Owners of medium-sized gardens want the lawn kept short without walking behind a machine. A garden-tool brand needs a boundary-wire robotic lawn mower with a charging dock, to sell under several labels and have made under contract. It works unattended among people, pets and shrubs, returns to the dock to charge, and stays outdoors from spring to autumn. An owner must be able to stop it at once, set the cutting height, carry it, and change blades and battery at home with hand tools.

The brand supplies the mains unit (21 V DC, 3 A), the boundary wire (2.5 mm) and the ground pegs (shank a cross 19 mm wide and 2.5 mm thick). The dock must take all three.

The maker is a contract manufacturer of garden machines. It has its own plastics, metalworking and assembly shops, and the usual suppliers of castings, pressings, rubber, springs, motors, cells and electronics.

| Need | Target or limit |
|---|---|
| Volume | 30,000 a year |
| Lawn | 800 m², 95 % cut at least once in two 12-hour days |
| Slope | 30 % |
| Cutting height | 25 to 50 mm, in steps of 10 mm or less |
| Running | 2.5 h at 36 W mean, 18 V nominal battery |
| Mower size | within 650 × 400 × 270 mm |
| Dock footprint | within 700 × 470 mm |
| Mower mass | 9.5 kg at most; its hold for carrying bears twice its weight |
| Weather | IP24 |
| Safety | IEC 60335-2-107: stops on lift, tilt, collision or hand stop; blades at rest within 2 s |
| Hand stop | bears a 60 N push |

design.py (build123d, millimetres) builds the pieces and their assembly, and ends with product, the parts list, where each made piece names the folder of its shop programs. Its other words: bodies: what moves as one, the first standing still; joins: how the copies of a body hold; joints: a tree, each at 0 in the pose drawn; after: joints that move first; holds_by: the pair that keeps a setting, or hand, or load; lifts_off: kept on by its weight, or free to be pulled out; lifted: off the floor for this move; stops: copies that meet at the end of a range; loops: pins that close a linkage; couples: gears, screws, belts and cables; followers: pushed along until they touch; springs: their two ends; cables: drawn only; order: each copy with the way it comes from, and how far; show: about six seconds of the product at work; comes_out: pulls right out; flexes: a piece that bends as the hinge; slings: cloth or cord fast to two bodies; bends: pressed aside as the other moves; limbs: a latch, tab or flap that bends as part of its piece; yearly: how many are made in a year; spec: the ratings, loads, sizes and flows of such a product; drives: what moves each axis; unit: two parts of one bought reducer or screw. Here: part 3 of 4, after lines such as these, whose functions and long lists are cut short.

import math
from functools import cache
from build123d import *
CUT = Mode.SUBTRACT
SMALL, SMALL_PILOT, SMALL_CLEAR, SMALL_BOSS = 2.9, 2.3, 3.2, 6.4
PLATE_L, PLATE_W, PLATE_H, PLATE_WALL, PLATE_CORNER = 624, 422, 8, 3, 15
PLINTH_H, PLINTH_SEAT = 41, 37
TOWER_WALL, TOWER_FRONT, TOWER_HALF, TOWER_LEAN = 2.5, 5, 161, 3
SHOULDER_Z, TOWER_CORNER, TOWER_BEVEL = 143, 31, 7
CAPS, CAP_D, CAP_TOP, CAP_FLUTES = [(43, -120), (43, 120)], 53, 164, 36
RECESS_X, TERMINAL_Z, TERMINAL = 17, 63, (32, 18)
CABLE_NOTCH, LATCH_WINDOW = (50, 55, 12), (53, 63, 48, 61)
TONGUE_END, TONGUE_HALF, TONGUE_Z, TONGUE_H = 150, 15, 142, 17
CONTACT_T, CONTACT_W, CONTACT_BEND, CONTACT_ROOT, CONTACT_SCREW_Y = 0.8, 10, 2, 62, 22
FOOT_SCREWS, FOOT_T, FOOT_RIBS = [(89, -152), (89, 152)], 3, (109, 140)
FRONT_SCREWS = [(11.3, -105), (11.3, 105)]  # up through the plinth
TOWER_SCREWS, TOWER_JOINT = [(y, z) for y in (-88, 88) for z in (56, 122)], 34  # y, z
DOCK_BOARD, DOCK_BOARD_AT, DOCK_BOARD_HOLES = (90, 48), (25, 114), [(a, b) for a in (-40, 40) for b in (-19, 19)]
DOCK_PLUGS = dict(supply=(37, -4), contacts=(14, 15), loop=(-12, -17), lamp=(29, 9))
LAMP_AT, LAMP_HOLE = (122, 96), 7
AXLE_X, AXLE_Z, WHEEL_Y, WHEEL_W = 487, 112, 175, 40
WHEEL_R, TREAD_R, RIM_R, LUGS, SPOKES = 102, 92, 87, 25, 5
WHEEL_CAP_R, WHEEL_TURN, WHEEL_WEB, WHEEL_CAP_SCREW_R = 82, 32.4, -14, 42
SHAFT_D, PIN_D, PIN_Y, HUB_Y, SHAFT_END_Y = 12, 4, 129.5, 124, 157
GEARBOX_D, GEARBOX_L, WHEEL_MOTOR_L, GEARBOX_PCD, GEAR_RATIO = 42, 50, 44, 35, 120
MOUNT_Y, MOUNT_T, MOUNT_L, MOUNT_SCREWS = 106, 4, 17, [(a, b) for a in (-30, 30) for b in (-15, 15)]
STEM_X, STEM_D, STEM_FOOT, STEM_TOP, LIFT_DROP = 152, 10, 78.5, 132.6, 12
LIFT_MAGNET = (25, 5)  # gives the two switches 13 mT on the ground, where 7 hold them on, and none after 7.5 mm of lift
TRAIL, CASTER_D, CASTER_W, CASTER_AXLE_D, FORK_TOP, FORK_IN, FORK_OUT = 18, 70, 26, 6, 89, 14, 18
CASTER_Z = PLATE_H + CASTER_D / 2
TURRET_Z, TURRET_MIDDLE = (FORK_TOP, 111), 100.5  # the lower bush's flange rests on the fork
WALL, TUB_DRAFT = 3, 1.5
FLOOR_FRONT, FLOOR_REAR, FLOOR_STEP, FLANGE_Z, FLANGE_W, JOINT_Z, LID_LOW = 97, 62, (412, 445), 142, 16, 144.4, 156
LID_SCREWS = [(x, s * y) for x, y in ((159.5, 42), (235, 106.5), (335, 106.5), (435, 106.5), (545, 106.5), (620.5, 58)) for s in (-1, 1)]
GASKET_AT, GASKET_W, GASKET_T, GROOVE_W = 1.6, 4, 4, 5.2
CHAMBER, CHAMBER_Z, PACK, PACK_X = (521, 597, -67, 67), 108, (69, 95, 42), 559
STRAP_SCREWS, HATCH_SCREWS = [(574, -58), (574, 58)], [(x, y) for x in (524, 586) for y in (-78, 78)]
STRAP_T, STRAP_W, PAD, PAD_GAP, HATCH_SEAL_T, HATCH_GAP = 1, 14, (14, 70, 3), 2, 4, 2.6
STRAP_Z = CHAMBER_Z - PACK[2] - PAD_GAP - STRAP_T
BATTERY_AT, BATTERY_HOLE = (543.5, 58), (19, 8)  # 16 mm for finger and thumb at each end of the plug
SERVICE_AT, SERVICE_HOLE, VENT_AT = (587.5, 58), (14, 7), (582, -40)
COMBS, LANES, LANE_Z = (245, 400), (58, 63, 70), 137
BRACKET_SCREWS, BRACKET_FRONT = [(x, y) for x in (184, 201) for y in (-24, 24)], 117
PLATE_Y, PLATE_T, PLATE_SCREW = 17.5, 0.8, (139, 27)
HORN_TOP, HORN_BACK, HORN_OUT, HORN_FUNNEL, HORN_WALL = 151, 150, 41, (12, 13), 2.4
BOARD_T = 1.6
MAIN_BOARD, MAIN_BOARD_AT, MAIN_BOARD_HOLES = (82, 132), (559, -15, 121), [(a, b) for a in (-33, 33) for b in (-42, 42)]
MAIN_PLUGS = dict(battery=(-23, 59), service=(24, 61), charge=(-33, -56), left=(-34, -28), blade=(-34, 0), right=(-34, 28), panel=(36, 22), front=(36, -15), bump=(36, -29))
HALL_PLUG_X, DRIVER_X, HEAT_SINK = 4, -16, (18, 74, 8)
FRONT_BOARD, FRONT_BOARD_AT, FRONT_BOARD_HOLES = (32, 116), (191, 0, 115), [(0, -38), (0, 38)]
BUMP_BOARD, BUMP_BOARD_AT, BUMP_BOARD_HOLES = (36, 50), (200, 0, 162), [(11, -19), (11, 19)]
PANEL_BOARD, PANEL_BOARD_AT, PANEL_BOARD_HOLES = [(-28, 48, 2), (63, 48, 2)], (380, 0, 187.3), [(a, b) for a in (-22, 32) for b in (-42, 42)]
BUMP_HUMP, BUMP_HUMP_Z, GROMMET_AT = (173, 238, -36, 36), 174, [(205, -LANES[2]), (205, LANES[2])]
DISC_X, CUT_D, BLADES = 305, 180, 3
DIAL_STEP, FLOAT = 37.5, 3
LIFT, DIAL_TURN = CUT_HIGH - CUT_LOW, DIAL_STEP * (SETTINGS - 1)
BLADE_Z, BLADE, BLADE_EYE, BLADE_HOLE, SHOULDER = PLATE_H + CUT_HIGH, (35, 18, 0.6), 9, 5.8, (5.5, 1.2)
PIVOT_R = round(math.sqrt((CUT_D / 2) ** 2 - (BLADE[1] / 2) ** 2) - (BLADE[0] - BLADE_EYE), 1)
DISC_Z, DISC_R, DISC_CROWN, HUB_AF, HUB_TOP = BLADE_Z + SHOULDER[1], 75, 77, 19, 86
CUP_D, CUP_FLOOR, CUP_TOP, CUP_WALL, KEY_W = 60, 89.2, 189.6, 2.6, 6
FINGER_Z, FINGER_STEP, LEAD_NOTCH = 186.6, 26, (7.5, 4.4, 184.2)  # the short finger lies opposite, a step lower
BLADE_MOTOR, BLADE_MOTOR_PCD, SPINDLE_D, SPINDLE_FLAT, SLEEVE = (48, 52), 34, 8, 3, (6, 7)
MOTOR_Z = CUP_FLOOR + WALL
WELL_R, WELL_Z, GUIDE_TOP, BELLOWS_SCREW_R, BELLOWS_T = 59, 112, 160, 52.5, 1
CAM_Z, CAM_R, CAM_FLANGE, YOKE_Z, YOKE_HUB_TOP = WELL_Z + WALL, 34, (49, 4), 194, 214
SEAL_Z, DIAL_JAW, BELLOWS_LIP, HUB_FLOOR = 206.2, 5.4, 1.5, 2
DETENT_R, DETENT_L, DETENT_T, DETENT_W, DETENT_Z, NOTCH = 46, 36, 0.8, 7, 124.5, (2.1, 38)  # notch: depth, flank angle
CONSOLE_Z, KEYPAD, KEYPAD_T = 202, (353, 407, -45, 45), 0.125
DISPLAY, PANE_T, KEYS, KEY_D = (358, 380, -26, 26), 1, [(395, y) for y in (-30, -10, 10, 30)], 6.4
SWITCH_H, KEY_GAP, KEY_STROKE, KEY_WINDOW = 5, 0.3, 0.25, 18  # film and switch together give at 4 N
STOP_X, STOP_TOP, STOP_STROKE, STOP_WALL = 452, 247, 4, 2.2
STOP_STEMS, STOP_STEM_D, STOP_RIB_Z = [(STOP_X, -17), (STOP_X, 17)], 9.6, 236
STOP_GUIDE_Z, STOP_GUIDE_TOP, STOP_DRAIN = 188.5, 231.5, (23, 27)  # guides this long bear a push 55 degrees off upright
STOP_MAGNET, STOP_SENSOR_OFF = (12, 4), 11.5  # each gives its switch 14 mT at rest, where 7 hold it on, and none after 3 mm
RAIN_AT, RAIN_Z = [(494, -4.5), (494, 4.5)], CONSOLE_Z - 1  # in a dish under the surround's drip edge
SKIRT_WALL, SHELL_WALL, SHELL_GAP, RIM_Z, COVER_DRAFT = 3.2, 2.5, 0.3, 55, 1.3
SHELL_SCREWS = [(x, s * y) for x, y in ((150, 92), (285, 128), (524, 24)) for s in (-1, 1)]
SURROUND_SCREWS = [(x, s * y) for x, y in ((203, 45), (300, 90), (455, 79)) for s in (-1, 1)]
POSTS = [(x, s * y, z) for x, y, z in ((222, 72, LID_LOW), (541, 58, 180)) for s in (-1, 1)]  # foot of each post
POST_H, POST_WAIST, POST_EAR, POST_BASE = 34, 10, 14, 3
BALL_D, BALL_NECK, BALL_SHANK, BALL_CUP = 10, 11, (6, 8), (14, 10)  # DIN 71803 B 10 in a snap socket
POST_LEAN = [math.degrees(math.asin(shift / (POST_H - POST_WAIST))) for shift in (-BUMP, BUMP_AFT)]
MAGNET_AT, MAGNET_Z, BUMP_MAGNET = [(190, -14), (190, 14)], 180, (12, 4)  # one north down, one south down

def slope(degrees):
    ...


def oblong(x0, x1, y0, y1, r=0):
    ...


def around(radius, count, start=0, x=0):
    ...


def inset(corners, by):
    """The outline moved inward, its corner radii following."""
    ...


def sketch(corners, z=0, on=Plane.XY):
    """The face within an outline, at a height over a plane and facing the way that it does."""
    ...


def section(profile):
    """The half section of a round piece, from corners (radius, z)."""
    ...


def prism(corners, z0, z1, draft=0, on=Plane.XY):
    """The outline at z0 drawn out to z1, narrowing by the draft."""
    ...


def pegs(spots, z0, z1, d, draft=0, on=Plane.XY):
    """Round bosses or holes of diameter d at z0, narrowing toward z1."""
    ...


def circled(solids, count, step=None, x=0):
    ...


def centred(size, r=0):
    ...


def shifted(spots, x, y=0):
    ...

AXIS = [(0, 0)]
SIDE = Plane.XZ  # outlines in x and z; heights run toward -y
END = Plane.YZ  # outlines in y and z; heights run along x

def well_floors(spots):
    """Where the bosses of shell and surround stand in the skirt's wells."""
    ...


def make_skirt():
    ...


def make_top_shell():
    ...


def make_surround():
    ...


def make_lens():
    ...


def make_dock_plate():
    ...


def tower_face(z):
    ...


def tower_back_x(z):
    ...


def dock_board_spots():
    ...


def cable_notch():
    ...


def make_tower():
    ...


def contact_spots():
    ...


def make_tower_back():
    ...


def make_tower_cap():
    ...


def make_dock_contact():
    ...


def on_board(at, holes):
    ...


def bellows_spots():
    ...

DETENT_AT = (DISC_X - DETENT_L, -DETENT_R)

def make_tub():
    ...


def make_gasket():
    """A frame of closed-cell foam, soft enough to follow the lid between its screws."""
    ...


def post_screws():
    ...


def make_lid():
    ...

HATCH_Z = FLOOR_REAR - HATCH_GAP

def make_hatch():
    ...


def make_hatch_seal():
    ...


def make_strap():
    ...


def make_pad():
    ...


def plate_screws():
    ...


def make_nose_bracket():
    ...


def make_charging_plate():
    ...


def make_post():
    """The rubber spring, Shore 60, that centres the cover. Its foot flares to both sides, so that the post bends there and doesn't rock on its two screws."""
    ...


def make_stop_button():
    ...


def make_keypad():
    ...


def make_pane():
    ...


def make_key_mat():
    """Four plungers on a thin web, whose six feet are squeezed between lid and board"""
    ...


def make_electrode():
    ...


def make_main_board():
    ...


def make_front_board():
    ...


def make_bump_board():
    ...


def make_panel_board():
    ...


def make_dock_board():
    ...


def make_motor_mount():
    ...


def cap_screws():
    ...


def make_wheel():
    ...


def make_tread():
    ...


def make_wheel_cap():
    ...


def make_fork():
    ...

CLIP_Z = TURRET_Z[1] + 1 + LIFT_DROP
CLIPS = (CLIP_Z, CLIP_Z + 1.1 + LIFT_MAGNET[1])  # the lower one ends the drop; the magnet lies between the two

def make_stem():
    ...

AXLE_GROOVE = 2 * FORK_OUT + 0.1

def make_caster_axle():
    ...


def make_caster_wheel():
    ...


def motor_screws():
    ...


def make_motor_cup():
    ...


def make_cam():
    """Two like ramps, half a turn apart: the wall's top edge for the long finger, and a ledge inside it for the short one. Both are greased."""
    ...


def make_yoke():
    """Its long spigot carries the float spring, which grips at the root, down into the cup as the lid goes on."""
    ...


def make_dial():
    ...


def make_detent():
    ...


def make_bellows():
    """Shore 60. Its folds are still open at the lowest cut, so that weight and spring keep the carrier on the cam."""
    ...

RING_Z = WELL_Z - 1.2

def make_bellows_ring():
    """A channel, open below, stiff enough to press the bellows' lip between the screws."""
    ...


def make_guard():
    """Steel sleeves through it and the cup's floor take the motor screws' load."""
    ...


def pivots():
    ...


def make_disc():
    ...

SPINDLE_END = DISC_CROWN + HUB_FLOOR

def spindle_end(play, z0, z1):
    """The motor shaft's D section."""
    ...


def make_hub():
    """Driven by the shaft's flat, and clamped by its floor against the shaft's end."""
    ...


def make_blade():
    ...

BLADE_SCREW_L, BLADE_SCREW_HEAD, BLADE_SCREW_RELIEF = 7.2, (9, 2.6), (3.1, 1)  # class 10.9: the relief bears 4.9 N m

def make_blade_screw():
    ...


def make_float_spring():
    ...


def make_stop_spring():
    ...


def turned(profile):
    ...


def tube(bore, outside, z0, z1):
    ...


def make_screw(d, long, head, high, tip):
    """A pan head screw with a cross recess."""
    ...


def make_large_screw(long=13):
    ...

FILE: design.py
def make_small_screw(long=9.5):
    return make_screw(SMALL, long, 5.5, 2.41, 2.32)


def make_o_ring(bore, cord):
    with BuildPart() as ring:
        Torus((bore + cord) / 2, cord / 2)
    return ring.part


def make_clip(groove, outside, thick):
    with BuildPart() as clip:
        add(tube(groove, outside, 0, thick))
        extrude(sketch([(0, -groove * 0.3), (outside, -groove * 0.75), (outside, groove * 0.75), (0, groove * 0.3)]), amount=thick, mode=CUT)
    return clip.part


def make_bush():
    return turned([(STEM_D / 2 + 0.02, 0), (9, 0), (9, 1), (STEM_D / 2 + 1, 1), (STEM_D / 2 + 1, 9), (STEM_D / 2 + 0.02, 9)])


def make_shaft_seal():
    return turned([(SHAFT_D / 2 - 0.25, 1), (8, 3.5), (9.8, 3.5), (9.8, 0), (11.15, 0), (11.15, 5), (7.5, 5), (SHAFT_D / 2 - 0.25, 2.2)])


def make_ball_stud():
    r, long = BALL_SHANK[0] / 2, BALL_NECK + BALL_SHANK[1]
    with BuildPart() as stud:
        revolve(section([(0, -long), (r - 0.6, -long), (r, 0.6 - long), (r, -BALL_NECK), (5, -BALL_NECK), (5, 2 - BALL_NECK), (r, 3.5 - BALL_NECK), (r, 0), (0, 0)]))
        Sphere(BALL_D / 2)
    return stud.part


def make_ball_socket():
    r, top = BALL_CUP[0] / 2, BALL_CUP[1] - 3
    with BuildPart() as cup:
        revolve(section([(0, -2.1), (BALL_D / 2 - 0.4, -2.1), (BALL_D / 2 + 0.8, -3), (r, -3), (r, -2.4), (r - 0.4, -1.6), (r - 0.4, -0.65), (r, -0.65), (r, top - 0.6), (r - 0.6, top), (0, top)]))
        Sphere(BALL_D / 2 + 0.05, mode=CUT)
    return cup.part


def make_vent():
    return turned([(0, 0), (7, 0), (7, 0.3), (0, 0.3)])


def make_end_cap():
    """Shuts a guide of the stop button from below, with room for the magnet's stroke."""
    r, floor = STOP_STEM_D / 2 + 2.1, -STOP_STROKE - STOP_MAGNET[1] - 5.5
    return turned([(0, floor - 1.5), (r + 1.5, floor - 1.5, 2), (r + 1.5, 6), (r, 6), (r, floor, 0.5), (0, floor)])


def make_grommet():
    return turned([(0.9, -WALL - 1.5), (3.3, -WALL - 1.5), (4.4, -WALL), (3.9, -WALL), (3.9, 0), (5.5, 0), (5.5, 1.5), (0.9, 1.5)])


LUG_T, LUG_L, LUG_D = 0.6, 12, 3.4


def make_ring_terminal():
    """Its barrel points along y."""
    with BuildPart() as lug:
        add([*pegs(AXIS, 0, LUG_T, 6), prism(oblong(-1.5, 1.5, 0, 7), 0, LUG_T), *pegs([(0, LUG_D / 2)], -6, -LUG_L, LUG_D, on=SIDE)])
        add(pegs(AXIS, 0, LUG_T, SMALL_CLEAR), mode=CUT)
    return lug.part


GEARMOTOR_END = -GEARBOX_L - WHEEL_MOTOR_L


def make_gearmotor():
    """Ring gear housing and stator."""
    r = GEARBOX_D / 2
    with BuildPart() as case:
        revolve(section([(2.05, GEARMOTOR_END), (r - 4, GEARMOTOR_END), (r - 1, GEARMOTOR_END + 3), (r - 1, -GEARBOX_L), (r, -GEARBOX_L), (r, 0), (13.95, 0), (13.95, 2), (11, 2), (11, 0), (SHAFT_D / 2 + 0.03, 0), (SHAFT_D / 2 + 0.03, -10),
                  (16.5, -10), (16.5, 3 - GEARBOX_L), (2.05, 3 - GEARBOX_L), (2.05, -3 - GEARBOX_L), (10.5, -3 - GEARBOX_L), (10.5, GEARMOTOR_END + 6), (2.05, GEARMOTOR_END + 6)]))
        add(pegs(around(GEARBOX_PCD / 2, 4, 45), 0, -9, 3), mode=CUT)
    return case.part


def make_gearmotor_rotor():
    return turned([(0, GEARMOTOR_END + 1), (2, GEARMOTOR_END + 1), (2, GEARMOTOR_END + 6.1), (10, GEARMOTOR_END + 6.1), (10, -3.1 - GEARBOX_L), (2, -3.1 - GEARBOX_L), (2, 3.1 - GEARBOX_L), (3.5, 3.1 - GEARBOX_L), (3.5, 11 - GEARBOX_L), (0, 11 - GEARBOX_L)])


def make_gearmotor_output():
    """Planet carriers and the wheel's shaft."""
    end, r = SHAFT_END_Y - MOUNT_Y, SHAFT_D / 2 - 0.015  # f7: slides through bearing and wheel
    stages = [p for k in range(3) for p in ((16, 3.1 - GEARBOX_L + 12.6 * k), (16, 14.7 - GEARBOX_L + 12.6 * k), (7, 14.7 - GEARBOX_L + 12.6 * k), (7, 15.7 - GEARBOX_L + 12.6 * k))][:-2]
    with BuildPart() as shaft:
        revolve(section([(0, 11.5 - GEARBOX_L), (3.7, 11.5 - GEARBOX_L), (3.7, 3.1 - GEARBOX_L), *stages, (r, stages[-1][1]), (r, end - 0.8), (r - 0.8, end), (0, end)]))
        add(pegs([(0, PIN_Y - MOUNT_Y)], -12, 12, PIN_D, on=END), mode=CUT)
    return shaft.part


def make_blade_motor():
    """Stator, end shields and their two 608 bearings."""
    r, top, bore = BLADE_MOTOR[0] / 2, MOTOR_Z + BLADE_MOTOR[1], SPINDLE_D / 2 + 0.03
    with BuildPart() as case:
        revolve(section([(bore, CUP_FLOOR), (11, CUP_FLOOR), (11, MOTOR_Z), (r, MOTOR_Z), (r, top - 2), (r - 2, top), (8.9, top), (8.5, top + 4), (0, top + 4), (0, top - 1), (bore, top - 1), (bore, top - 8), (13, top - 8), (13, MOTOR_Z + 8), (bore, MOTOR_Z + 8)]))
        add(pegs(motor_screws(), MOTOR_Z, MOTOR_Z + 7.5, 4), mode=CUT)
    return case.part


def make_blade_rotor():
    top, r, shoulder = MOTOR_Z + BLADE_MOTOR[1], SPINDLE_D / 2, HUB_TOP + 0.5
    with BuildPart() as rotor:
        revolve(section([(0, shoulder), (r, shoulder), (r, MOTOR_Z + 8.1), (12.5, MOTOR_Z + 8.1), (12.5, top - 8.1), (r, top - 8.1), (r, top - 2), (0, top - 2)]))
        add(spindle_end(0, SPINDLE_END, shoulder))
        add(pegs(AXIS, SPINDLE_END, SPINDLE_END + 10, 4), mode=CUT)
    return rotor.part


def make_battery():
    """Two layers of five 18650 cells between end holders, with the protection board on top."""
    long, wide, high = PACK
    with BuildPart() as pack:
        add([p for z in (9.3, 27.8) for p in pegs([(18.6 * k, z) for k in range(-2, 3)], -long / 2 + 1, long / 2 - 1, 18.4, on=END)])
        add([prism(oblong(-wide / 2, wide / 2, 0, high, 5), way * long / 2, way * (long / 2 - 7), on=END) for way in (-1, 1)])
        add([prism(centred((long - 4, wide - 12)), high - 4.5, high), prism(centred((long - 4, wide - 20)), 0, 1.2)])
    return pack.part


def make_display():
    """Glass and frame on its pin header, which stands on the panel board."""
    foot = PANEL_BOARD_AT[2] + BOARD_T
    with BuildPart() as lcd:
        extrude(sketch(inset(oblong(*DISPLAY), 0.3), CONSOLE_Z - 5), amount=4.8 - PANE_T)
        extrude(sketch(oblong(DISPLAY[0] + 0.7, DISPLAY[0] + 3.3, -7.6, 7.6), foot), amount=CONSOLE_Z - foot - 4)
    return lcd.part


def snap_in(hole, wall, deep=11):
    """A housing that goes up through a panel at z = 0, with a flange below and two barbed arms that catch above."""
    x, wide = hole[0] / 2 - 0.05, hole[1] - 0.1
    arm = [(x - 2.2, deep), (x - 2.2, deep - 1.2), (x - 1, deep - 1.2), (x - 1, 0.6), (x, 0.6), (x, wall + 0.04), (x + 0.6, wall + 0.04), (x + 0.6, wall + 0.6), (x, wall + 3), (x, deep)]
    with BuildPart() as housing:
        add([prism(centred((2 * x - 4, wide)), 0, deep), prism(centred((hole[0] + 3, hole[1] + 3), 1), -1.5, 0)])
        add(circled([prism(arm, -2.5, 2.5, on=SIDE)], 2))
    return housing.part


def make_service_socket():
    with BuildPart() as socket:
        add(snap_in(SERVICE_HOLE, WALL))
        extrude(sketch(centred((8.34, 2.56), 1.2), -1.5), amount=6.2, mode=CUT)  # USB-C
    return socket.part


PLUG, PLUG_END, SHROUD_END = (13, 5.4), -20, -10


def make_battery_socket():
    x = PLUG[0] / 2 + 1.3
    with BuildPart() as socket:
        add([snap_in(BATTERY_HOLE, WALL), prism(inset(centred(PLUG), -1.3), SHROUD_END, -1)])
        extrude(sketch([(x - 0.5, -9), (x, -9), (x + 0.7, -7.2), (x + 0.7, -6.5), (x - 0.5, -6.5)], -2, on=SIDE), amount=4)  # nib for the plug's latch
        extrude(sketch(inset(centred(PLUG), -0.05), SHROUD_END), amount=8, mode=CUT)
    return socket.part


def make_battery_plug():
    x = PLUG[0] / 2 + 2.1
    latch = [(x - 3, PLUG_END), (x + 1, PLUG_END), (x + 1, -4.2), (x, -4.2), (x - 0.7, -5.8), (x - 0.7, -6.46), (x, -6.46), (x, PLUG_END + 1.5), (x - 3, PLUG_END + 1.5)]
    with BuildPart() as plug:
        extrude(sketch(centred(PLUG), PLUG_END), amount=SHROUD_END + 8 - PLUG_END)
        extrude(sketch(latch, -2, on=SIDE), amount=4)
    return plug.part


def make_heat_sink():
    wide, long, high = HEAT_SINK
    with BuildPart() as sink:
        extrude(sketch(centred(HEAT_SINK)), amount=-2)
        add([prism(shifted(centred((1, long)), (wide - 1) * (k / 4 - 0.5)), -high, -2) for k in range(5)])
    return sink.part


def make_terminal():
    """Two-pole spring terminal; z points out of the tower."""
    wide, high = TERMINAL
    with BuildPart() as block:
        add([prism(centred((wide + 8, high + 4), 1), 0, 1.5), Rot(180, 0, 0) * snap_in((wide - 6, high - 6), TOWER_WALL), prism(oblong(-13, 13, -3, high / 2), 1.5, 10)])
        add([prism(oblong(x - 5, x + 5, -high / 2, -4, 1), 1.5, 11) for x in (-6.5, 6.5)])
        add(pegs([(-6.5, 3), (6.5, 3)], 3, 10, 3.5), mode=CUT)
    return block.part


SUPPLY_AT, SUPPLY_END = (CABLE_NOTCH[0], CABLE_NOTCH[1] - 5.6), 30


def make_supply_socket():
    """The low-voltage lead's socket; its two collars take the edge of the tower's notch between them."""
    outer, inner = TOWER_FRONT - 0.03, tower_face(CABLE_NOTCH[1] + 2) + TOWER_WALL + 0.05
    with BuildPart() as socket:
        add([prism(inset(cable_notch(), 0.05), outer, inner, on=END), *pegs([SUPPLY_AT], inner, SUPPLY_END, 10.6, on=END)])
        add(pegs([SUPPLY_AT], outer - 0.8, outer, 13.6, on=END) + pegs([SUPPLY_AT], inner, inner + 2, 15, on=END))
        add(pegs([SUPPLY_AT], 0, 15, 8, on=END), mode=CUT)
    return socket.part


def make_lamp_holder():
    r = LAMP_HOLE / 2 + 0.15
    return turned([(2.35, 0), (r - 0.4, 0), (r, 0.6), (r, TOWER_WALL + 0.3), (r + 1.2, TOWER_WALL + 0.3), (r + 0.6, TOWER_WALL + 1.5), (2.35, TOWER_WALL + 1.5)])


def make_lamp():
    with BuildPart() as lamp:
        revolve(section([(0, 0), (2.9, 0), (2.9, 1), (2.5, 1), (2.5, 8.6, 2.4), (0, 8.6)]))
        extrude(sketch(centred((3, 0.5)), -4), amount=4)
    return lamp.part

# ---------------------------------------------------------------- where the copies sit
UP, FORWARD, BACKWARD = Rot(180, 0, 0), Rot(0, 90, 0), Rot(0, -90, 0)  # a screw's head below, behind, in front


def at(spots, z, turn=Rot()):
    return [Pos(*p[:2], z) * turn for p in spots]


def on_end(spots, x, turn=FORWARD):
    return [Pos(x, *p) * turn for p in spots]


def axle(y):
    """Left and right, with z outward along the axle."""
    return [Pos(AXLE_X, -y, AXLE_Z) * Rot(90, 0, 0), Pos(AXLE_X, y, AXLE_Z) * Rot(0, 0, 180) * Rot(90, 0, 0)]


def each(places, inner):
    return [a * b for a in places for b in inner]


SPIN, OUTWARD = Rot(0, 0, WHEEL_TURN), (Rot(0, 0, 180), Rot())
MOUNTS, WHEELS = axle(MOUNT_Y), each(axle(WHEEL_Y), [SPIN])
CUTTER, FINGER = Pos(DISC_X, 0, 0), Pos(DISC_X, 0, 0) * Rot(0, 0, 90)
PIVOTS = [CUTTER * Rot(0, 0, 360 * k / BLADES) * Pos(PIVOT_R, 0, 0) for k in range(BLADES)]
CASTER, CASTER_PIN = Pos(STEM_X, 0, 0), Pos(STEM_X + TRAIL, FORK_OUT, CASTER_Z) * Rot(90, 0, 0)
DOCK_BOARD_PLACE = Location(Plane((DOCK_BOARD_AT[0], 0, DOCK_BOARD_AT[1]), x_dir=(0, 1, 0), z_dir=(1, 0, 0)))
LAMP_X, LUG_X = tower_back_x(LAMP_AT[1]) - TOWER_WALL - 1.2, CONTACT_ROOT - CONTACT_T - LUG_D / 2

if __name__ == "__main__":
    large, small, long_small = make_large_screw(), make_small_screw(), make_small_screw(13)
    m3, m4, washer = make_screw(3, 20, 5.6, 2.4, 0.36), make_screw(4, 12, 8, 3.1, 0.48), tube(4.3, 9, 0, 0.8)
    gearmotor, rotor, output, bush, grommet = make_gearmotor(), make_gearmotor_rotor(), make_gearmotor_output(), make_bush(), make_grommet()
    outer_ring, inner_ring, seal, roll_pin = tube(17.3, 28, 0, 8), tube(SHAFT_D, 17.1, 0, 8), make_shaft_seal(), tube(2.4, PIN_D, -10, 10)
    mount_ring, ring_magnet, seal_washer, insert = make_o_ring(44, 2), tube(SMALL_CLEAR, BUMP_MAGNET[0], 0, BUMP_MAGNET[1]), tube(3.2, 7, 0, 0.5), tube(4, 5, -6, 0)
    lug, stem_clip, stop_magnet, sleeve = make_ring_terminal(), make_clip(8, 16, 1), tube(4.2, STOP_MAGNET[0], -STOP_MAGNET[1], 0), tube(4.3, SLEEVE[0], -SLEEVE[1], 0)
    stud, cup, end_cap, wide_washer = make_ball_stud(), make_ball_socket(), make_end_cap(), tube(4.3, 12, 0, 1)
    assembly = Compound(children=[
        Pos() * make_dock_plate(),  # Dock plate-1
        Pos() * make_tower(),  # Tower-1
        Pos() * make_tower_back(),  # Tower back-1
        *[p * make_tower_cap() for p in at(CAPS, SHOULDER_Z + 0.3)],  # Tower cap
        *[p * large for p in at(CAPS, SHOULDER_Z - 2.8, UP)],  # Cap screw
        *[p * large for p in on_end(TOWER_SCREWS, TOWER_JOINT + WALL)],  # Tower screw
        *[p * large for p in at(FOOT_SCREWS, PLINTH_SEAT + FOOT_T)],  # Foot screw
        *[p * large for p in at(FRONT_SCREWS, PLINTH_SEAT - PLATE_WALL, UP)],  # Front screw
        *[Pos(0, 0, TONGUE_Z) * turn * make_dock_contact() for turn in (UP, Rot())],  # Dock contact
        *[p * turn * lug for p, turn in zip(on_end(contact_spots(), CONTACT_ROOT - CONTACT_T, BACKWARD), OUTWARD)],  # Contact terminal
        *[p * small for p in on_end(contact_spots(), CONTACT_ROOT - CONTACT_T - LUG_T, BACKWARD)],  # Contact screw
        DOCK_BOARD_PLACE * make_dock_board(),  # Dock board-1
        *[p * small for p in on_end(dock_board_spots(), DOCK_BOARD_AT[0] + BOARD_T)],  # Dock board screw
        Location(Plane((RECESS_X, 0, TERMINAL_Z), x_dir=(0, -1, 0), z_dir=(-1, 0, 0))) * make_terminal(),  # Loop terminal-1
        Pos() * make_supply_socket(),  # Supply socket-1
        Pos(LAMP_X + 1, *LAMP_AT) * FORWARD * make_lamp_holder(),  # Lamp holder-1
        Pos(LAMP_X, *LAMP_AT) * FORWARD * make_lamp(),  # Loop lamp-1
        Pos() * make_tub(),  # Tub-1
        Pos(0, 0, (FLANGE_Z + JOINT_Z - GASKET_T) / 2) * make_gasket(),  # Gasket-1
        Pos() * make_lid(),  # Lid-1
        *[p * large for p in at(LID_SCREWS, JOINT_Z + WALL)],  # Lid screw
        Pos(*VENT_AT, LID_LOW) * make_vent(),  # Vent-1
        Pos(*SERVICE_AT, CHAMBER_Z) * make_service_socket(),  # Service socket-1
        Pos(*BATTERY_AT, CHAMBER_Z) * make_battery_socket(),  # Battery socket-1
        Pos(*BATTERY_AT, CHAMBER_Z) * make_battery_plug(),  # Battery plug-1
        Pos(PACK_X, 0, CHAMBER_Z - PACK[2]) * make_battery(),  # Battery-1
        Pos(STRAP_SCREWS[0][0], 0, STRAP_Z + STRAP_T) * make_pad(),  # Battery pad-1
        Pos(STRAP_SCREWS[0][0], 0, STRAP_Z) * make_strap(),  # Battery strap-1
        *[p * large for p in at(STRAP_SCREWS, STRAP_Z, UP)],  # Strap screw
        Pos(0, 0, HATCH_Z + (HATCH_GAP - HATCH_SEAL_T) / 2) * make_hatch_seal(),  # Hatch seal-1
        Pos() * make_hatch(),  # Hatch-1
        *[p * make_large_screw(16) for p in at(HATCH_SCREWS, HATCH_Z - WALL, UP)],  # Hatch screw
        Pos(*MAIN_BOARD_AT) * make_main_board(),  # Main board-1
        Pos(*MAIN_BOARD_AT) * Pos(DRIVER_X, 0, 0) * make_heat_sink(),  # Heat sink-1
        *[p * small for p in at(on_board(MAIN_BOARD_AT, MAIN_BOARD_HOLES), MAIN_BOARD_AT[2] + BOARD_T)],  # Main board screw
        Pos(*FRONT_BOARD_AT) * make_front_board(),  # Front board-1
        *[p * small for p in at(on_board(FRONT_BOARD_AT, FRONT_BOARD_HOLES), FRONT_BOARD_AT[2] + BOARD_T)],  # Front board screw
        Pos(*BUMP_BOARD_AT) * make_bump_board(),  # Bump board-1
        *[p * small for p in at(on_board(BUMP_BOARD_AT, BUMP_BOARD_HOLES), BUMP_BOARD_AT[2], UP)],  # Bump board screw
        Pos(*PANEL_BOARD_AT) * make_panel_board(),  # Panel board-1
        *[p * small for p in at(on_board(PANEL_BOARD_AT, PANEL_BOARD_HOLES), PANEL_BOARD_AT[2], UP)],  # Panel board screw
        Pos() * make_display(),  # Display-1
        Pos(0, 0, CONSOLE_Z - PANE_T) * make_pane(),  # Display pane-1
        Pos() * make_key_mat(),  # Key mat-1
        Pos(0, 0, CONSOLE_Z) * make_keypad(),  # Keypad-1
        *[p * make_electrode() for p in at(RAIN_AT, RAIN_Z)],  # Rain electrode
        *[p * grommet for p in at(GROMMET_AT, FLOOR_FRONT + WALL)],  # Grommet
        Pos(STOP_X, 0, 0) * make_stop_button(),  # Stop button-1
        Pos(STOP_X, 0, CONSOLE_Z) * make_stop_spring(),  # Stop spring-1
        *[p * stop_magnet for p in at(STOP_STEMS, STOP_GUIDE_Z - 1)],  # Stop magnet
        *[p * insert for p in at(STOP_STEMS, STOP_GUIDE_Z, UP)],  # Stop insert
        *[p * wide_washer for p in at(STOP_STEMS, STOP_GUIDE_Z - 1)],  # Stop washer
        *[p * m4 for p in at(STOP_STEMS, STOP_GUIDE_Z - 1 - STOP_MAGNET[1], UP)],  # Stop screw
        *[p * end_cap for p in at(STOP_STEMS, STOP_GUIDE_Z)],  # Guide cap
        *[p * make_motor_mount() for p in MOUNTS],  # Motor mount
        *[p * large for p in each(MOUNTS, at(MOUNT_SCREWS, MOUNT_T))],  # Mount screw
        *[p * mount_ring for p in each(MOUNTS, at(AXIS, 0.78))],  # Mount O-ring
        *[p * gearmotor for p in MOUNTS],  # Gearmotor
        *[p * rotor for p in MOUNTS],  # Gearmotor rotor
        *[p * output for p in each(MOUNTS, [SPIN])],  # Gearmotor output
        *[p * seal_washer for p in each(MOUNTS, at(around(GEARBOX_PCD / 2, 4, 45), 12))],  # Sealing washer
        *[p * m3 for p in each(MOUNTS, at(around(GEARBOX_PCD / 2, 4, 45), 12.5))],  # Gearmotor screw
        *[p * outer_ring for p in each(MOUNTS, at(AXIS, 2))],  # Wheel bearing outer
        *[p * inner_ring for p in each(MOUNTS, at(AXIS, 2))],  # Wheel bearing inner
        *[p * seal for p in each(MOUNTS, at(AXIS, 12))],  # Shaft seal
        *[p * make_wheel() for p in WHEELS],  # Wheel
        *[p * make_tread() for p in WHEELS],  # Tread
        *[p * make_wheel_cap() for p in WHEELS],  # Wheel cap
        *[p * long_small for p in each(WHEELS, at(cap_screws(), WHEEL_WEB - WALL, UP))],  # Wheel cap screw
        *[p * roll_pin for p in each(WHEELS, at(AXIS, PIN_Y - WHEEL_Y, FORWARD))],  # Roll pin
        Pos() * make_nose_bracket(),  # Nose bracket-1
        *[p * large for p in at(BRACKET_SCREWS, FLOOR_FRONT - WALL, UP)],  # Bracket screw
        *[Pos(PLATE_SCREW[0], 0, 0) * Rot(0, 0, turn) * make_charging_plate() for turn in (180, 0)],  # Charging plate
        *[p * turn * lug for p, turn in zip(at(plate_screws(), HORN_TOP + PLATE_T), OUTWARD)],  # Plate terminal
        *[p * small for p in at(plate_screws(), HORN_TOP + PLATE_T + LUG_T)],  # Plate screw
        Pos(STEM_X, 0, TURRET_Z[0]) * bush,  # Stem bush-1
        Pos(STEM_X, 0, TURRET_Z[1] + 1) * UP * bush,  # Stem bush-2
        CASTER * make_fork(),  # Caster fork-1
        CASTER * make_stem(),  # Caster stem-1
        *[Pos(STEM_X, 0, z) * Rot(0, 0, 180) * stem_clip for z in CLIPS],  # Stem clip
        Pos(STEM_X, 0, CLIP_Z + 1) * tube(STEM_D, LIFT_MAGNET[0], 0, LIFT_MAGNET[1]),  # Lift magnet-1
        CASTER_PIN * make_caster_axle(),  # Caster axle-1
        CASTER_PIN * Pos(0, 0, AXLE_GROOVE) * Rot(0, 0, 180) * make_clip(5, 11, 0.7),  # Axle clip-1
        CASTER_PIN * Pos(0, 0, FORK_OUT) * make_caster_wheel(),  # Caster wheel-1
        FINGER * make_cam(),  # Height cam-1
        FINGER * make_yoke(),  # Cam yoke-1
        CUTTER * make_dial(),  # Height dial-1
        Pos(DISC_X, 0, YOKE_HUB_TOP - 3) * UP * small,  # Dial screw-1
        Pos(DISC_X, 0, SEAL_Z) * make_o_ring(16, 2),  # Dial O-ring-1
        FINGER * Pos(-DETENT_R, 0, 0) * make_detent(),  # Detent spring-1
        Pos(*DETENT_AT, DETENT_Z + DETENT_T) * small,  # Detent screw-1
        FINGER * make_motor_cup(),  # Motor cup-1
        Pos(DISC_X, 0, MOTOR_Z + BLADE_MOTOR[1]) * make_float_spring(),  # Float spring-1
        CUTTER * make_bellows(),  # Bellows-1
        CUTTER * make_bellows_ring(),  # Bellows ring-1
        *[p * small for p in at(bellows_spots(), RING_Z - 2.4, UP)],  # Bellows screw
        Pos(DISC_X, 0, MOTOR_Z - 0.6) * make_o_ring(42, 1.5),  # Motor O-ring-1
        CUTTER * make_blade_motor(),  # Blade motor-1
        CUTTER * make_blade_rotor(),  # Blade motor rotor-1
        CUTTER * make_guard(),  # Guard-1
        *[CUTTER * p * sleeve for p in at(motor_screws(), MOTOR_Z)],  # Motor sleeve
        *[CUTTER * p * m4 for p in at(motor_screws(), MOTOR_Z - SLEEVE[1], UP)],  # Motor screw
        CUTTER * make_hub(),  # Disc hub-1
        CUTTER * make_disc(),  # Blade disc-1
        Pos(DISC_X, 0, DISC_CROWN - WALL - 0.8) * washer,  # Disc washer-1
        Pos(DISC_X, 0, DISC_CROWN - WALL - 0.8) * UP * m4,  # Disc screw-1
        *[p * insert for p in each(PIVOTS, at(AXIS, DISC_Z, UP))],  # Insert
        *[p * make_blade() for p in each(PIVOTS, at(AXIS, BLADE_Z))],  # Blade
        *[p * make_blade_screw() for p in each(PIVOTS, at(AXIS, BLADE_Z, UP))],  # Blade screw
        *[Pos(*p) * make_post() for p in POSTS],  # Cover post
        *[Pos(x, y, z + POST_BASE - 0.5) * wide_washer for x, y, z in post_screws()],  # Post washer
        *[Pos(x, y, z + POST_BASE + 0.5) * make_large_screw(9.5) for x, y, z in post_screws()],  # Post screw
        *[Pos(x, y, z + POST_H) * stud for x, y, z in POSTS],  # Ball stud
        *[Pos(x, y, z + POST_H) * cup for x, y, z in POSTS],  # Ball socket
        Pos() * make_skirt(),  # Skirt-1
        Pos() * make_top_shell(),  # Top shell-1
        Pos() * make_surround(),  # Surround-1
        Pos() * make_lens(),  # Light bar-1
        *[Pos(x, y, z - SKIRT_WALL) * UP * long_small for x, y, z in well_floors(SHELL_SCREWS)],  # Shell screw
        *[Pos(x, y, z - SKIRT_WALL) * UP * long_small for x, y, z in well_floors(SURROUND_SCREWS)],  # Surround screw
        *[p * ring_magnet for p in at(MAGNET_AT, MAGNET_Z)],  # Bump magnet
        *[p * long_small for p in at(MAGNET_AT, MAGNET_Z, UP)],  # Magnet screw
    ])


# ---------------------------------------------------------------- the product
def copies(name, count, first=1):
    return [f"{name}-{k}" for k in range(first, first + count)]


def made(material, finish, *names, **more):
    return {name: {"folder": name.lower().replace(" ", "_"), "material": material, "finish": finish, **more} for name in names}


def bought(what, *names, **more):
    return {name: {"bought": what, **more} for name in names}


def tapped(d, pitch, spots, z0, z1):
    return [{"male": False, "d": d, "pitch": pitch, "from": [*p, z0], "to": [*p, z1]} for p in spots]


def put(names, way=None, travel=30, **more):
    return {"put": names if isinstance(names, list) else [names], **({"from": list(way), "travel": travel} if way else {}), **more}


def group(name, *steps):
    return {"group": name, "steps": list(steps)}


BLACK, GREY, RED = "#1d1d1f plastic", "#a4a6a8 plastic", "#d01828 plastic"
GEARMOTOR = f"brushless motor 20 V 20 W with Hall sensors and three-stage planetary gearbox {GEAR_RATIO}:1"
CUTTER_MOTOR = "brushless motor 20 V 50 W 2800 rpm with Hall sensors and sealed 608 bearings"
BALL_JOINT = "ball joint: stud DIN 71803 B 10 in a snap socket"
LINKS = list(enumerate(("bump", "post 2", "post 3", "post 4"), 1))  # the four posts lean together, as a parallelogram
ABOVE, BELOW, FRONT, REAR = (0, 0, 1), (0, 0, -1), (-1, 0, 0), (1, 0, 0)
SIDES = [(1, "left", -1), (2, "right", 1)]


def on_post(n, up):
    x, y, z = POSTS[n - 1]
    return [x, y, z + up]


def drive_steps(n, side, way):
    out, back = (0, way, 0), (0, -way, 0)
    pin = [way * -math.cos(math.radians(WHEEL_TURN)), 0, math.sin(math.radians(WHEEL_TURN))]
    return [
        group(f"{side} drive", put(f"Motor mount-{n}"), put([f"Wheel bearing outer-{n}", f"Wheel bearing inner-{n}"], back), put(f"Shaft seal-{n}", out), put(f"Mount O-ring-{n}", back),
              put([f"Gearmotor-{n}", f"Gearmotor rotor-{n}", f"Gearmotor output-{n}"], back, 70), put(copies("Sealing washer", 4, 4 * n - 3), out), put(copies("Gearmotor screw", 4, 4 * n - 3), out)),
        put(f"@{side} drive", out, 110), put(copies("Mount screw", 4, 4 * n - 3), out),
        group(f"{side} wheel", put(f"Wheel-{n}"), put(f"Tread-{n}", in_place="poured"),  # injected over the wheel
              put(f"Wheel cap-{n}", out), put(copies("Wheel cap screw", SPOKES, SPOKES * (n - 1) + 1), back)),
        put(f"@{side} wheel", out, 60), put(f"Roll pin-{n}", pin if way < 0 else [-v for v in pin], 25),
    ]


def cable(d, colour, body, *corners, carried=0):
    """A lead through corners, each rounded to three diameters. The first few ride on the cutter's carrier."""
    spots = [Vector(c) for c in corners]
    ways = [(b - a).normalized() for a, b in zip(spots, spots[1:])]
    stations = [(0, spots[0], ways[0])]
    for k, (p, a, b) in enumerate(zip(spots[1:], ways, ways[1:]), 1):
        reach = 3.1 * d * slope(a.get_angle(b) / 2)
        stations += [(k, p - a * reach, a), (k, p + b * reach, b)]
    stations.append((len(ways), spots[-1], ways[-1]))
    return {"d": d, "finish": colour + " rubber", "through": [["carrier" if k < carried else body, [round(v, 2) for v in p], [round(v, 3) for v in way]] for k, p, way in stations]}


def into(board, plug, z, high=7, across=0):
    """The corner at height z and the end of a lead that enters a plug; a negative height for a plug under its board."""
    x, y = board[0] + plug[0] + across, board[1] + plug[1]
    return (x, y, z), (x, y, board[2] + BOARD_T * (high > 0) + high)


def main(name, z, across=0, aside=0):
    return into(MAIN_BOARD_AT, shifted([MAIN_PLUGS[name]], 0, aside)[0], z, 7 if name in ("service", "panel", "front", "bump") else 10, across)


def hall(motor, z):
    return into(MAIN_BOARD_AT, (HALL_PLUG_X, MAIN_PLUGS[motor][1]), z)


def from_dock(name, x, across=0, high=8):
    """The start of a lead at a plug of the dock board, and its first corner."""
    y, z = DOCK_PLUGS[name][0] + across, DOCK_PLUGS[name][1] + DOCK_BOARD_AT[1]
    return (DOCK_BOARD_AT[0] + BOARD_T + high, y, z), (x, y, z)


def battery_leads(d, colour, across):
    """From the pack to its plug, with a slack bight in the hatch, and from the socket to the main board."""
    x, y, low = BATTERY_AT[0] + across, BATTERY_AT[1], 57
    side = PACK[1] / 2 - 1.1
    return [cable(d, colour, "chassis", (x + 17, side, 78), (x + 17, y - 2, 78), (x + 17, y - 2, low), (x, y, low), (x, y, CHAMBER_Z + PLUG_END)),
            cable(d, colour, "chassis", (x, y, CHAMBER_Z + 11), (x, y, 141), *main("battery", 141, across))]


def lane(y, *ends):
    return [(x, y, LANE_Z) for x in ends]


def from_gearmotor(way, aside, up, out, z):
    """Along the axle out of the motor's end cap, so that the lead follows the motor through its seat, and up between the two motors."""
    x, y = AXLE_X + way * aside, way * (MOUNT_Y + GEARMOTOR_END)
    return (x, y, AXLE_Z + up), (x, y - way * out, AXLE_Z + up), (x, y - way * out, z)


def over_cam(start, z, out):
    """From the blade motor through the notch in the cup's rim, beside the long finger."""
    x = DISC_X - LEAD_NOTCH[0]
    return (x, start, MOTOR_Z + BLADE_MOTOR[1]), (x, start, z), (x, out, z), (x + 26, out, z)


def charge_lead(way, colour, *inside):
    """From the ring terminal down the horn, in a drip loop under the tub, and up through the grommet in its floor."""
    (x, y), z, low = plate_screws()[way > 0], HORN_TOP + PLATE_T + LUG_D / 2, FLOOR_FRONT - 12
    out, grommet = way * (HORN_OUT + 7), GROMMET_AT[way > 0]
    return cable(2.2, colour, "chassis", (x, y + way * LUG_L, z), (x, out, z), (x, out, low), (*grommet, low), (*grommet, LANE_Z), *inside, *main("charge", 144, 2 * way))


product = {
    "name": "Robotic lawn mower with charging dock",
    "yearly": 30000,
    "pieces": {
        **made("PP", BLACK, "Dock plate", "Tower", "Tower back", "Tower cap", "Skirt", "Wheel cap", "Guard"),
        **made("ASA", GREY, "Top shell"),
        **made("ASA", BLACK, "Surround", "Lid"),
        **made("ASA", RED, "Height dial", "Stop button"),
        **made("PC", "#55585c plastic", "Light bar"),
        **made("PP-GF30", BLACK, "Tub", "Hatch", "Wheel"),
        **made("PA6-GF30", BLACK, "Motor mount", "Nose bracket", "Caster fork", "Motor cup", "Blade disc", "Bellows ring"),
        **made("PA6", BLACK, "Caster wheel"),
        **made("acetal (POM)", "white plastic", "Height cam", "Cam yoke"),
        **made("TPE", "black rubber", "Tread"),
        **made("rubber EPDM", "black rubber", "Cover post", "Bellows"),
        **made("silicone", "white rubber", "Key mat"),
        **made("foam", "black rubber", "Gasket", "Hatch seal", "Battery pad"),  # closed-cell EPDM
        **made("PC", "clear", "Display pane"),
        **made("PET", "#111214 plastic", "Keypad"),
        **made("stainless steel 304", "stainless steel", "Battery strap", "Caster stem", "Caster axle", "Rain electrode"),
        **made("stainless spring steel 301", "stainless steel", "Detent spring", flexible=True),
        **made("stainless steel 304", "stainless steel", "Float spring", "Stop spring"),  # hard-drawn spring wire
        **made("stainless steel 420", "stainless steel", "Blade"),
        **made("bolt steel 23MnB4", "zinc steel", "Blade screw", threads=[{"male": True, "d": 4, "pitch": 0.7, "from": [0, 0, -SHOULDER[1] - BLADE_SCREW_RELIEF[1]], "to": [0, 0, -BLADE_SCREW_L]}]),
        **made("sintered stainless steel", "stainless steel", "Disc hub"),
        **made("brass C260", "nickel", "Charging plate"),
        **made("phosphor bronze", "nickel", "Dock contact", flexible=True),
        **made("FR4", "green", "Main board", "Front board", "Bump board", "Panel board", "Dock board"),
        **bought("TAPPING 4.2x13", "Cap screw", "Tower screw", "Foot screw", "Front screw", "Lid screw", "Strap screw", "Mount screw", "Bracket screw"),
        **bought("TAPPING 4.2x16", "Hatch screw"),
        **bought("TAPPING 4.2x9.5", "Post screw"),
        **bought("TAPPING 2.9x9.5", "Contact screw", "Dock board screw", "Main board screw", "Front board screw", "Bump board screw", "Panel board screw", "Plate screw", "Detent screw", "Bellows screw", "Dial screw"),
        **bought("TAPPING 2.9x13", "Wheel cap screw", "Shell screw", "Surround screw", "Magnet screw"),
        **bought("ISO7045 M3x20", "Gearmotor screw"),
        **bought("ISO7045 M4x12", "Motor screw", "Disc screw", "Stop screw"),
        **bought("ISO7089 M4", "Disc washer"),
        **bought("NYLON M3", "Sealing washer"),
        **bought("INSERT M4x6", "Insert", "Stop insert"),
        **bought("DIN6799 8", "Stem clip"),
        **bought("DIN6799 5", "Axle clip"),
        **bought("BEARING 6001", "Wheel bearing outer", "Wheel bearing inner"),
        **bought("ORING 44x2", "Mount O-ring"),
        **bought("ORING 16x2", "Dial O-ring"),
        **bought("ORING 42x1.5", "Motor O-ring"),
        **bought("LED 5", "Loop lamp"),
        **bought("ring magnet NdFeB 12 x 3.2 x 4", "Bump magnet", material="steel", finish="nickel", grams=3.2),
        **bought("ring magnet NdFeB 12 x 4.2 x 4", "Stop magnet", material="steel", finish="nickel", grams=3),
        **bought("ring magnet NdFeB 25 x 10 x 5, epoxy coated", "Lift magnet", material="steel", finish="black paint", grams=15.5),
        **bought("compression limiter for M4, 6 x 7", "Motor sleeve", material="stainless steel 304", finish="stainless steel", grams=0.8),
        **bought("crimp ring terminal M3 for 0.75 mm2, tinned", "Contact terminal", "Plate terminal", material="copper", finish="tin", grams=0.5),
        **bought("wide washer ISO 7093, 4.3 x 12 x 1", "Stop washer", "Post washer", material="stainless steel 304", finish="stainless steel", grams=0.8),
        **bought("rubber end cap for a 14.5 mm tube", "Guide cap", material="rubber EPDM", finish="black rubber", grams=1),
        **bought("spring pin ISO 8752 4 x 20", "Roll pin", material="spring steel", finish="blackened steel", grams=1.3),
        **bought("shaft seal 12 x 22 x 5 NBR", "Shaft seal", material="rubber NBR", finish="black rubber", grams=3),
        **bought("flanged plain bush 10 x 12 x 9", "Stem bush", material="acetal (POM)", finish="grey plastic", grams=0.7),
        **bought(BALL_JOINT, "Ball stud", material="steel", finish="zinc steel", grams=8),
        **bought(BALL_JOINT, "Ball socket", material="acetal (POM)", finish="black plastic", grams=1.5),
        **bought("rubber holder for a 5 mm LED in a 7 mm hole", "Lamp holder", material="rubber EPDM", finish="black rubber", grams=0.2),
        **bought("cable grommet for a 7 mm hole", "Grommet", material="rubber EPDM", finish="black rubber", grams=0.4),
        **bought("self-adhesive acoustic vent membrane, 14 mm", "Vent", material="PET", finish="white plastic", grams=0.1),
        **bought("snap-in three-pole panel socket 13 A with leads", "Battery socket", material="PA6", finish="white plastic", grams=4),
        **bought("latching three-pole plug 13 A", "Battery plug", material="PA6", finish="white plastic", grams=3),
        **bought("heat sink 74 x 18 x 8 with insulating thermal tape", "Heat sink", material="aluminium 6063-T6", finish="black paint", grams=13),
        **bought("snap-in USB-C panel socket with lead", "Service socket", material="PA6", finish="black plastic", grams=4),
        **bought("snap-in two-pole spring terminal 5 A", "Loop terminal", material="ABS", finish="black plastic", grams=9),
        **bought("sealed DC socket 24 V 4 A with collar", "Supply socket", material="PVC", finish="black plastic", grams=6),
        **bought("LCD module 128 x 32, 3.3 V", "Display", material="glass", finish="#30383a plastic", grams=12),
        **bought("lithium-ion pack 20 V 6.0 Ah, 5S2P 18650, with protection board and thermistor", "Battery", material="ABS", finish="#3f63b8 plastic", grams=570),
        **bought(GEARMOTOR, "Gearmotor", material="steel", finish="zinc steel", grams=390, threads=tapped(3, 0.5, around(GEARBOX_PCD / 2, 4, 45), 0, -9)),
        **bought(GEARMOTOR, "Gearmotor rotor", material="steel", finish="steel", grams=70),
        **bought(GEARMOTOR, "Gearmotor output", material="steel", finish="steel", grams=170),
        **bought(CUTTER_MOTOR, "Blade motor", material="steel", finish="zinc steel", grams=380, threads=tapped(4, 0.7, motor_screws(), MOTOR_Z, MOTOR_Z + 7.5)),
        **bought(CUTTER_MOTOR, "Blade motor rotor", material="steel", finish="steel", grams=140, threads=tapped(4, 0.7, AXIS, SPINDLE_END, SPINDLE_END + 10)),
    },
    "bodies": {
        "dock": ["Dock plate-1", "Tower-1", "Tower back-1"],
        "chassis": [
            "Tub-1", "Gasket-1", "Lid-1", "Vent-1", "Service socket-1", "Battery socket-1", "Battery plug-1", "Battery-1", "Battery pad-1", "Battery strap-1", "Heat sink-1", "Hatch seal-1", "Hatch-1", "Main board-1", "Front board-1", "Bump board-1", "Panel board-1",
            "Display-1", "Display pane-1", "Key mat-1", "Keypad-1", "Stop spring-1", "Nose bracket-1", "Dial O-ring-1", "Detent spring-1", "Detent screw-1", "Bellows-1", "Bellows ring-1",
            *(c for name in ("Strap screw", "Front board screw", "Bump board screw", "Rain electrode", "Grommet", "Guide cap", "Motor mount", "Mount O-ring", "Gearmotor", "Wheel bearing outer", "Shaft seal", "Charging plate", "Plate terminal", "Plate screw", "Stem bush") for c in copies(name, 2)),
            *(c for name in ("Hatch screw", "Main board screw", "Panel board screw", "Bracket screw", "Bellows screw", "Cover post") for c in copies(name, 4)),
            *(c for name in ("Mount screw", "Sealing washer", "Gearmotor screw", "Post washer", "Post screw") for c in copies(name, 8)), *copies("Lid screw", len(LID_SCREWS)),
        ],
        **{f"{side} wheel": [f"{name}-{n}" for name in ("Gearmotor output", "Wheel bearing inner", "Wheel", "Tread", "Wheel cap", "Roll pin")] + copies("Wheel cap screw", SPOKES, SPOKES * (n - 1) + 1) for n, side, _ in SIDES},
        **{f"{side} rotor": [f"Gearmotor rotor-{n}"] for n, side, _ in SIDES},
        "caster": ["Caster fork-1", "Caster stem-1", *copies("Stem clip", 2), "Lift magnet-1", "Caster axle-1", "Axle clip-1"],
        "caster wheel": ["Caster wheel-1"],
        "dial": ["Height cam-1", "Cam yoke-1", "Height dial-1", "Dial screw-1"],
        "carrier": ["Motor cup-1", "Float spring-1", "Motor O-ring-1", "Blade motor-1", "Guard-1", *copies("Motor sleeve", 4), *copies("Motor screw", 4)],
        "disc": ["Blade motor rotor-1", "Disc hub-1", "Blade disc-1", "Disc washer-1", "Disc screw-1", *copies("Insert", BLADES), *copies("Blade screw", BLADES)],
        **{f"blade {k}": [f"Blade-{k}"] for k in range(1, BLADES + 1)},
        "stop button": ["Stop button-1", *copies("Stop magnet", 2), *copies("Stop insert", 2), *copies("Stop washer", 2), *copies("Stop screw", 2)],
        **{f"post {n}": [f"Ball stud-{n}"] for n, _ in LINKS},
        "cover": [*copies("Ball socket", 4), "Skirt-1", "Top shell-1", "Surround-1", "Light bar-1", *copies("Shell screw", len(SHELL_SCREWS)), *copies("Surround screw", len(SURROUND_SCREWS)), *copies("Bump magnet", 2), *copies("Magnet screw", 2)],
    },
    "joins": [
        ["Loop terminal-1", "Tower-1", "snap"], ["Service socket-1", "Tub-1", "snap"], ["Battery socket-1", "Tub-1", "snap"], ["Battery plug-1", "Battery socket-1", "snap"],
        ["Lamp holder-1", "Tower back-1", "press"], ["Loop lamp-1", "Lamp holder-1", "press"], ["Key mat-1", "Lid-1", "press"], ["Caster stem-1", "Caster fork-1", "press"],  # the stem on its knurl
        ["Display pane-1", "Lid-1", "glue"], ["Vent-1", "Lid-1", "glue"], ["Keypad-1", "Lid-1", "glue"], ["Battery pad-1", "Battery strap-1", "glue"], ["Heat sink-1", "Main board-1", "glue"],
        ["Light bar-1", "Surround-1", "glue"], ["Display-1", "Panel board-1", "solder"],
        *(join for n in (1, 2) for join in (
            [f"Rain electrode-{n}", "Lid-1", "glue"], [f"Stem bush-{n}", "Nose bracket-1", "press"], [f"Guide cap-{n}", "Lid-1", "press"],
            [f"Wheel bearing outer-{n}", f"Motor mount-{n}", "press"], [f"Shaft seal-{n}", f"Motor mount-{n}", "press"], [f"Wheel bearing inner-{n}", f"Gearmotor output-{n}", "glue"],
            [f"Roll pin-{n}", f"Gearmotor output-{n}", "press"], [f"Tread-{n}", f"Wheel-{n}", "overmould"])),
        *(join for n, _ in LINKS for join in ([f"Ball stud-{n}", f"Cover post-{n}", "glue"], [f"Ball socket-{n}", "Skirt-1", "snap"])),
        # the knurled inserts are melted in, and the spring pins grip by their own oversize
        *([insert, piece, "press"] for name, count, piece in (("Insert", BLADES, "Blade disc-1"), ("Stop insert", 2, "Stop button-1")) for insert in copies(name, count)),
        # thread lock on each metal thread that turns or shakes
        ["Disc screw-1", "Blade motor rotor-1", "glue"], *([screw, "Blade motor-1", "glue"] for screw in copies("Motor screw", 4)),
        *([f"Blade screw-{n}", f"Insert-{n}", "glue"] for n in range(1, BLADES + 1)),
        *(join for n in (1, 2) for join in ([f"Stop screw-{n}", f"Stop insert-{n}", "glue"], *([screw, f"Gearmotor-{n}", "glue"] for screw in copies("Gearmotor screw", 4, 4 * n - 3)))),
    ],

    "joints": [
        # the mower rolls freely over the lawn and steers by its wheels; this slide is only its way off the dock's contacts
        {"name": "travel", "type": "slide", "on": "dock", "moves": "chassis", "at": [AXLE_X, 0, AXLE_Z], "axis": [1, 0, 0], "range": [0, 100], "lifts_off": True, "comes_out": True},
        *({"name": f"{side} wheel", "type": "hinge", "on": "chassis", "moves": f"{side} wheel", "at": [AXLE_X, way * PIN_Y, AXLE_Z], "axis": [0, 1, 0]} for _, side, way in SIDES),
        *({"name": f"{side} rotor", "type": "hinge", "on": "chassis", "moves": f"{side} rotor", "at": [AXLE_X, way * (MOUNT_Y - GEARBOX_L), AXLE_Z], "axis": [0, 1, 0]} for _, side, way in SIDES),
        {"name": "caster", "type": "turn-slide", "on": "chassis", "moves": "caster", "at": [STEM_X, 0, FLOOR_FRONT], "axis": [0, 0, 1], "range": [-LIFT_DROP, 0], "lifted": True, "after": {"travel": 100}, "holds_by": "load"},
        {"name": "caster wheel", "type": "hinge", "on": "caster", "moves": "caster wheel", "at": [STEM_X + TRAIL, 0, CASTER_Z], "axis": [0, 1, 0]},
        {"name": "height dial", "type": "hinge", "on": "chassis", "moves": "dial", "at": [DISC_X, 0, CONSOLE_Z], "axis": [0, 0, -1], "range": [0, DIAL_TURN], "holds_by": ["Detent spring-1", "Height cam-1"]},
        {"name": "cutting height", "type": "slide", "on": "chassis", "moves": "carrier", "at": [DISC_X, 0, WELL_Z], "axis": [0, 0, 1], "range": [-LIFT, FLOAT]},
        {"name": "blade disc", "type": "hinge", "on": "carrier", "moves": "disc", "at": [DISC_X, 0, MOTOR_Z], "axis": [0, 0, -1]},
        *({"name": f"blade {k + 1}", "type": "hinge", "on": "disc", "moves": f"blade {k + 1}", "at": [x + DISC_X, y, BLADE_Z], "axis": [0, 0, 1]} for k, (x, y) in enumerate(pivots())),
        {"name": "stop", "type": "slide", "on": "chassis", "moves": "stop button", "at": [STOP_X, 0, CONSOLE_Z], "axis": [0, 0, -1], "range": [0, STOP_STROKE]},
        # the posts bend any way, and the fences let the cover shift 5 mm sideways too; these hinges show fore and aft
        *({"name": name, "type": "hinge", "on": "chassis", "moves": f"post {n}", "at": on_post(n, POST_WAIST), "axis": [0, 1, 0], "range": POST_LEAN, "flexes": f"Cover post-{n}"} for n, name in LINKS),
        {"name": "cover", "type": "hinge", "on": "post 1", "moves": "cover", "at": on_post(1, POST_H), "axis": [0, 1, 0], "range": [-POST_LEAN[1], -POST_LEAN[0]]},
    ],
    "loops": [{"between": [f"post {n}", "cover"], "type": "ball", "at": on_post(n, POST_H)} for n, _ in LINKS[1:]],
    "stops": [
        {"joint": "stop", "at": 0, "between": ["Stop washer-1", "Lid-1"]}, {"joint": "stop", "at": STOP_STROKE, "between": ["Stop button-1", "Lid-1"]},
        *({"joint": "bump", "at": lean, "between": ["Skirt-1", "Lid-1"]} for lean in POST_LEAN),
    ],
    "couples": [{"follows": f"{side} rotor", "drive": f"{side} wheel", "ratio": GEAR_RATIO, "between": [f"Gearmotor rotor-{n}", f"Gearmotor output-{n}"], "unit": True} for n, side, _ in SIDES],
    "followers": [{"joint": "cutting height", "between": ["Motor cup-1", "Height cam-1"], "toward": -1}],
    "bends": [["Detent spring-1", "Height cam-1"], *([f"Dock contact-{n}", f"Charging plate-{n}"] for n in (1, 2))],
    # each key sinks straight down on its web, under the film
    "limbs": [{"name": f"key {k}", "of": "Key mat-1", "box": [[x - 3.5, y - 3.5, CONSOLE_Z - 9], [x + 3.5, y + 3.5, CONSOLE_Z + 1]], "at": [x - 7, y, CONSOLE_Z - WALL], "axis": [0, 1, 0], "range": [0, round(math.degrees((KEY_GAP + KEY_STROKE) / 7), 1)]} for k, (x, y) in enumerate(KEYS, 1)],
    "slings": [["Bellows-1", "chassis", "carrier"]],
    "springs": [
        {"copy": "Stop spring-1", "from": ["chassis", [STOP_X, 0, CONSOLE_Z]], "to": ["stop button", [STOP_X, 0, STOP_RIB_Z]]},
        {"copy": "Float spring-1", "from": ["carrier", [DISC_X, 0, MOTOR_Z + BLADE_MOTOR[1]]], "to": ["dial", [DISC_X, 0, YOKE_Z]]},
    ],
    "drives": [
        *({"joint": f"{side} wheel", "by": [f"Gearmotor-{n}", f"Gearmotor output-{n}"], "rated": 3.5, "peak": 6, "speed": 180} for n, side, _ in SIDES),
        {"joint": "blade disc", "by": ["Blade motor-1", "Blade motor rotor-1"], "rated": 0.17, "peak": 0.25, "speed": 16800},
    ],
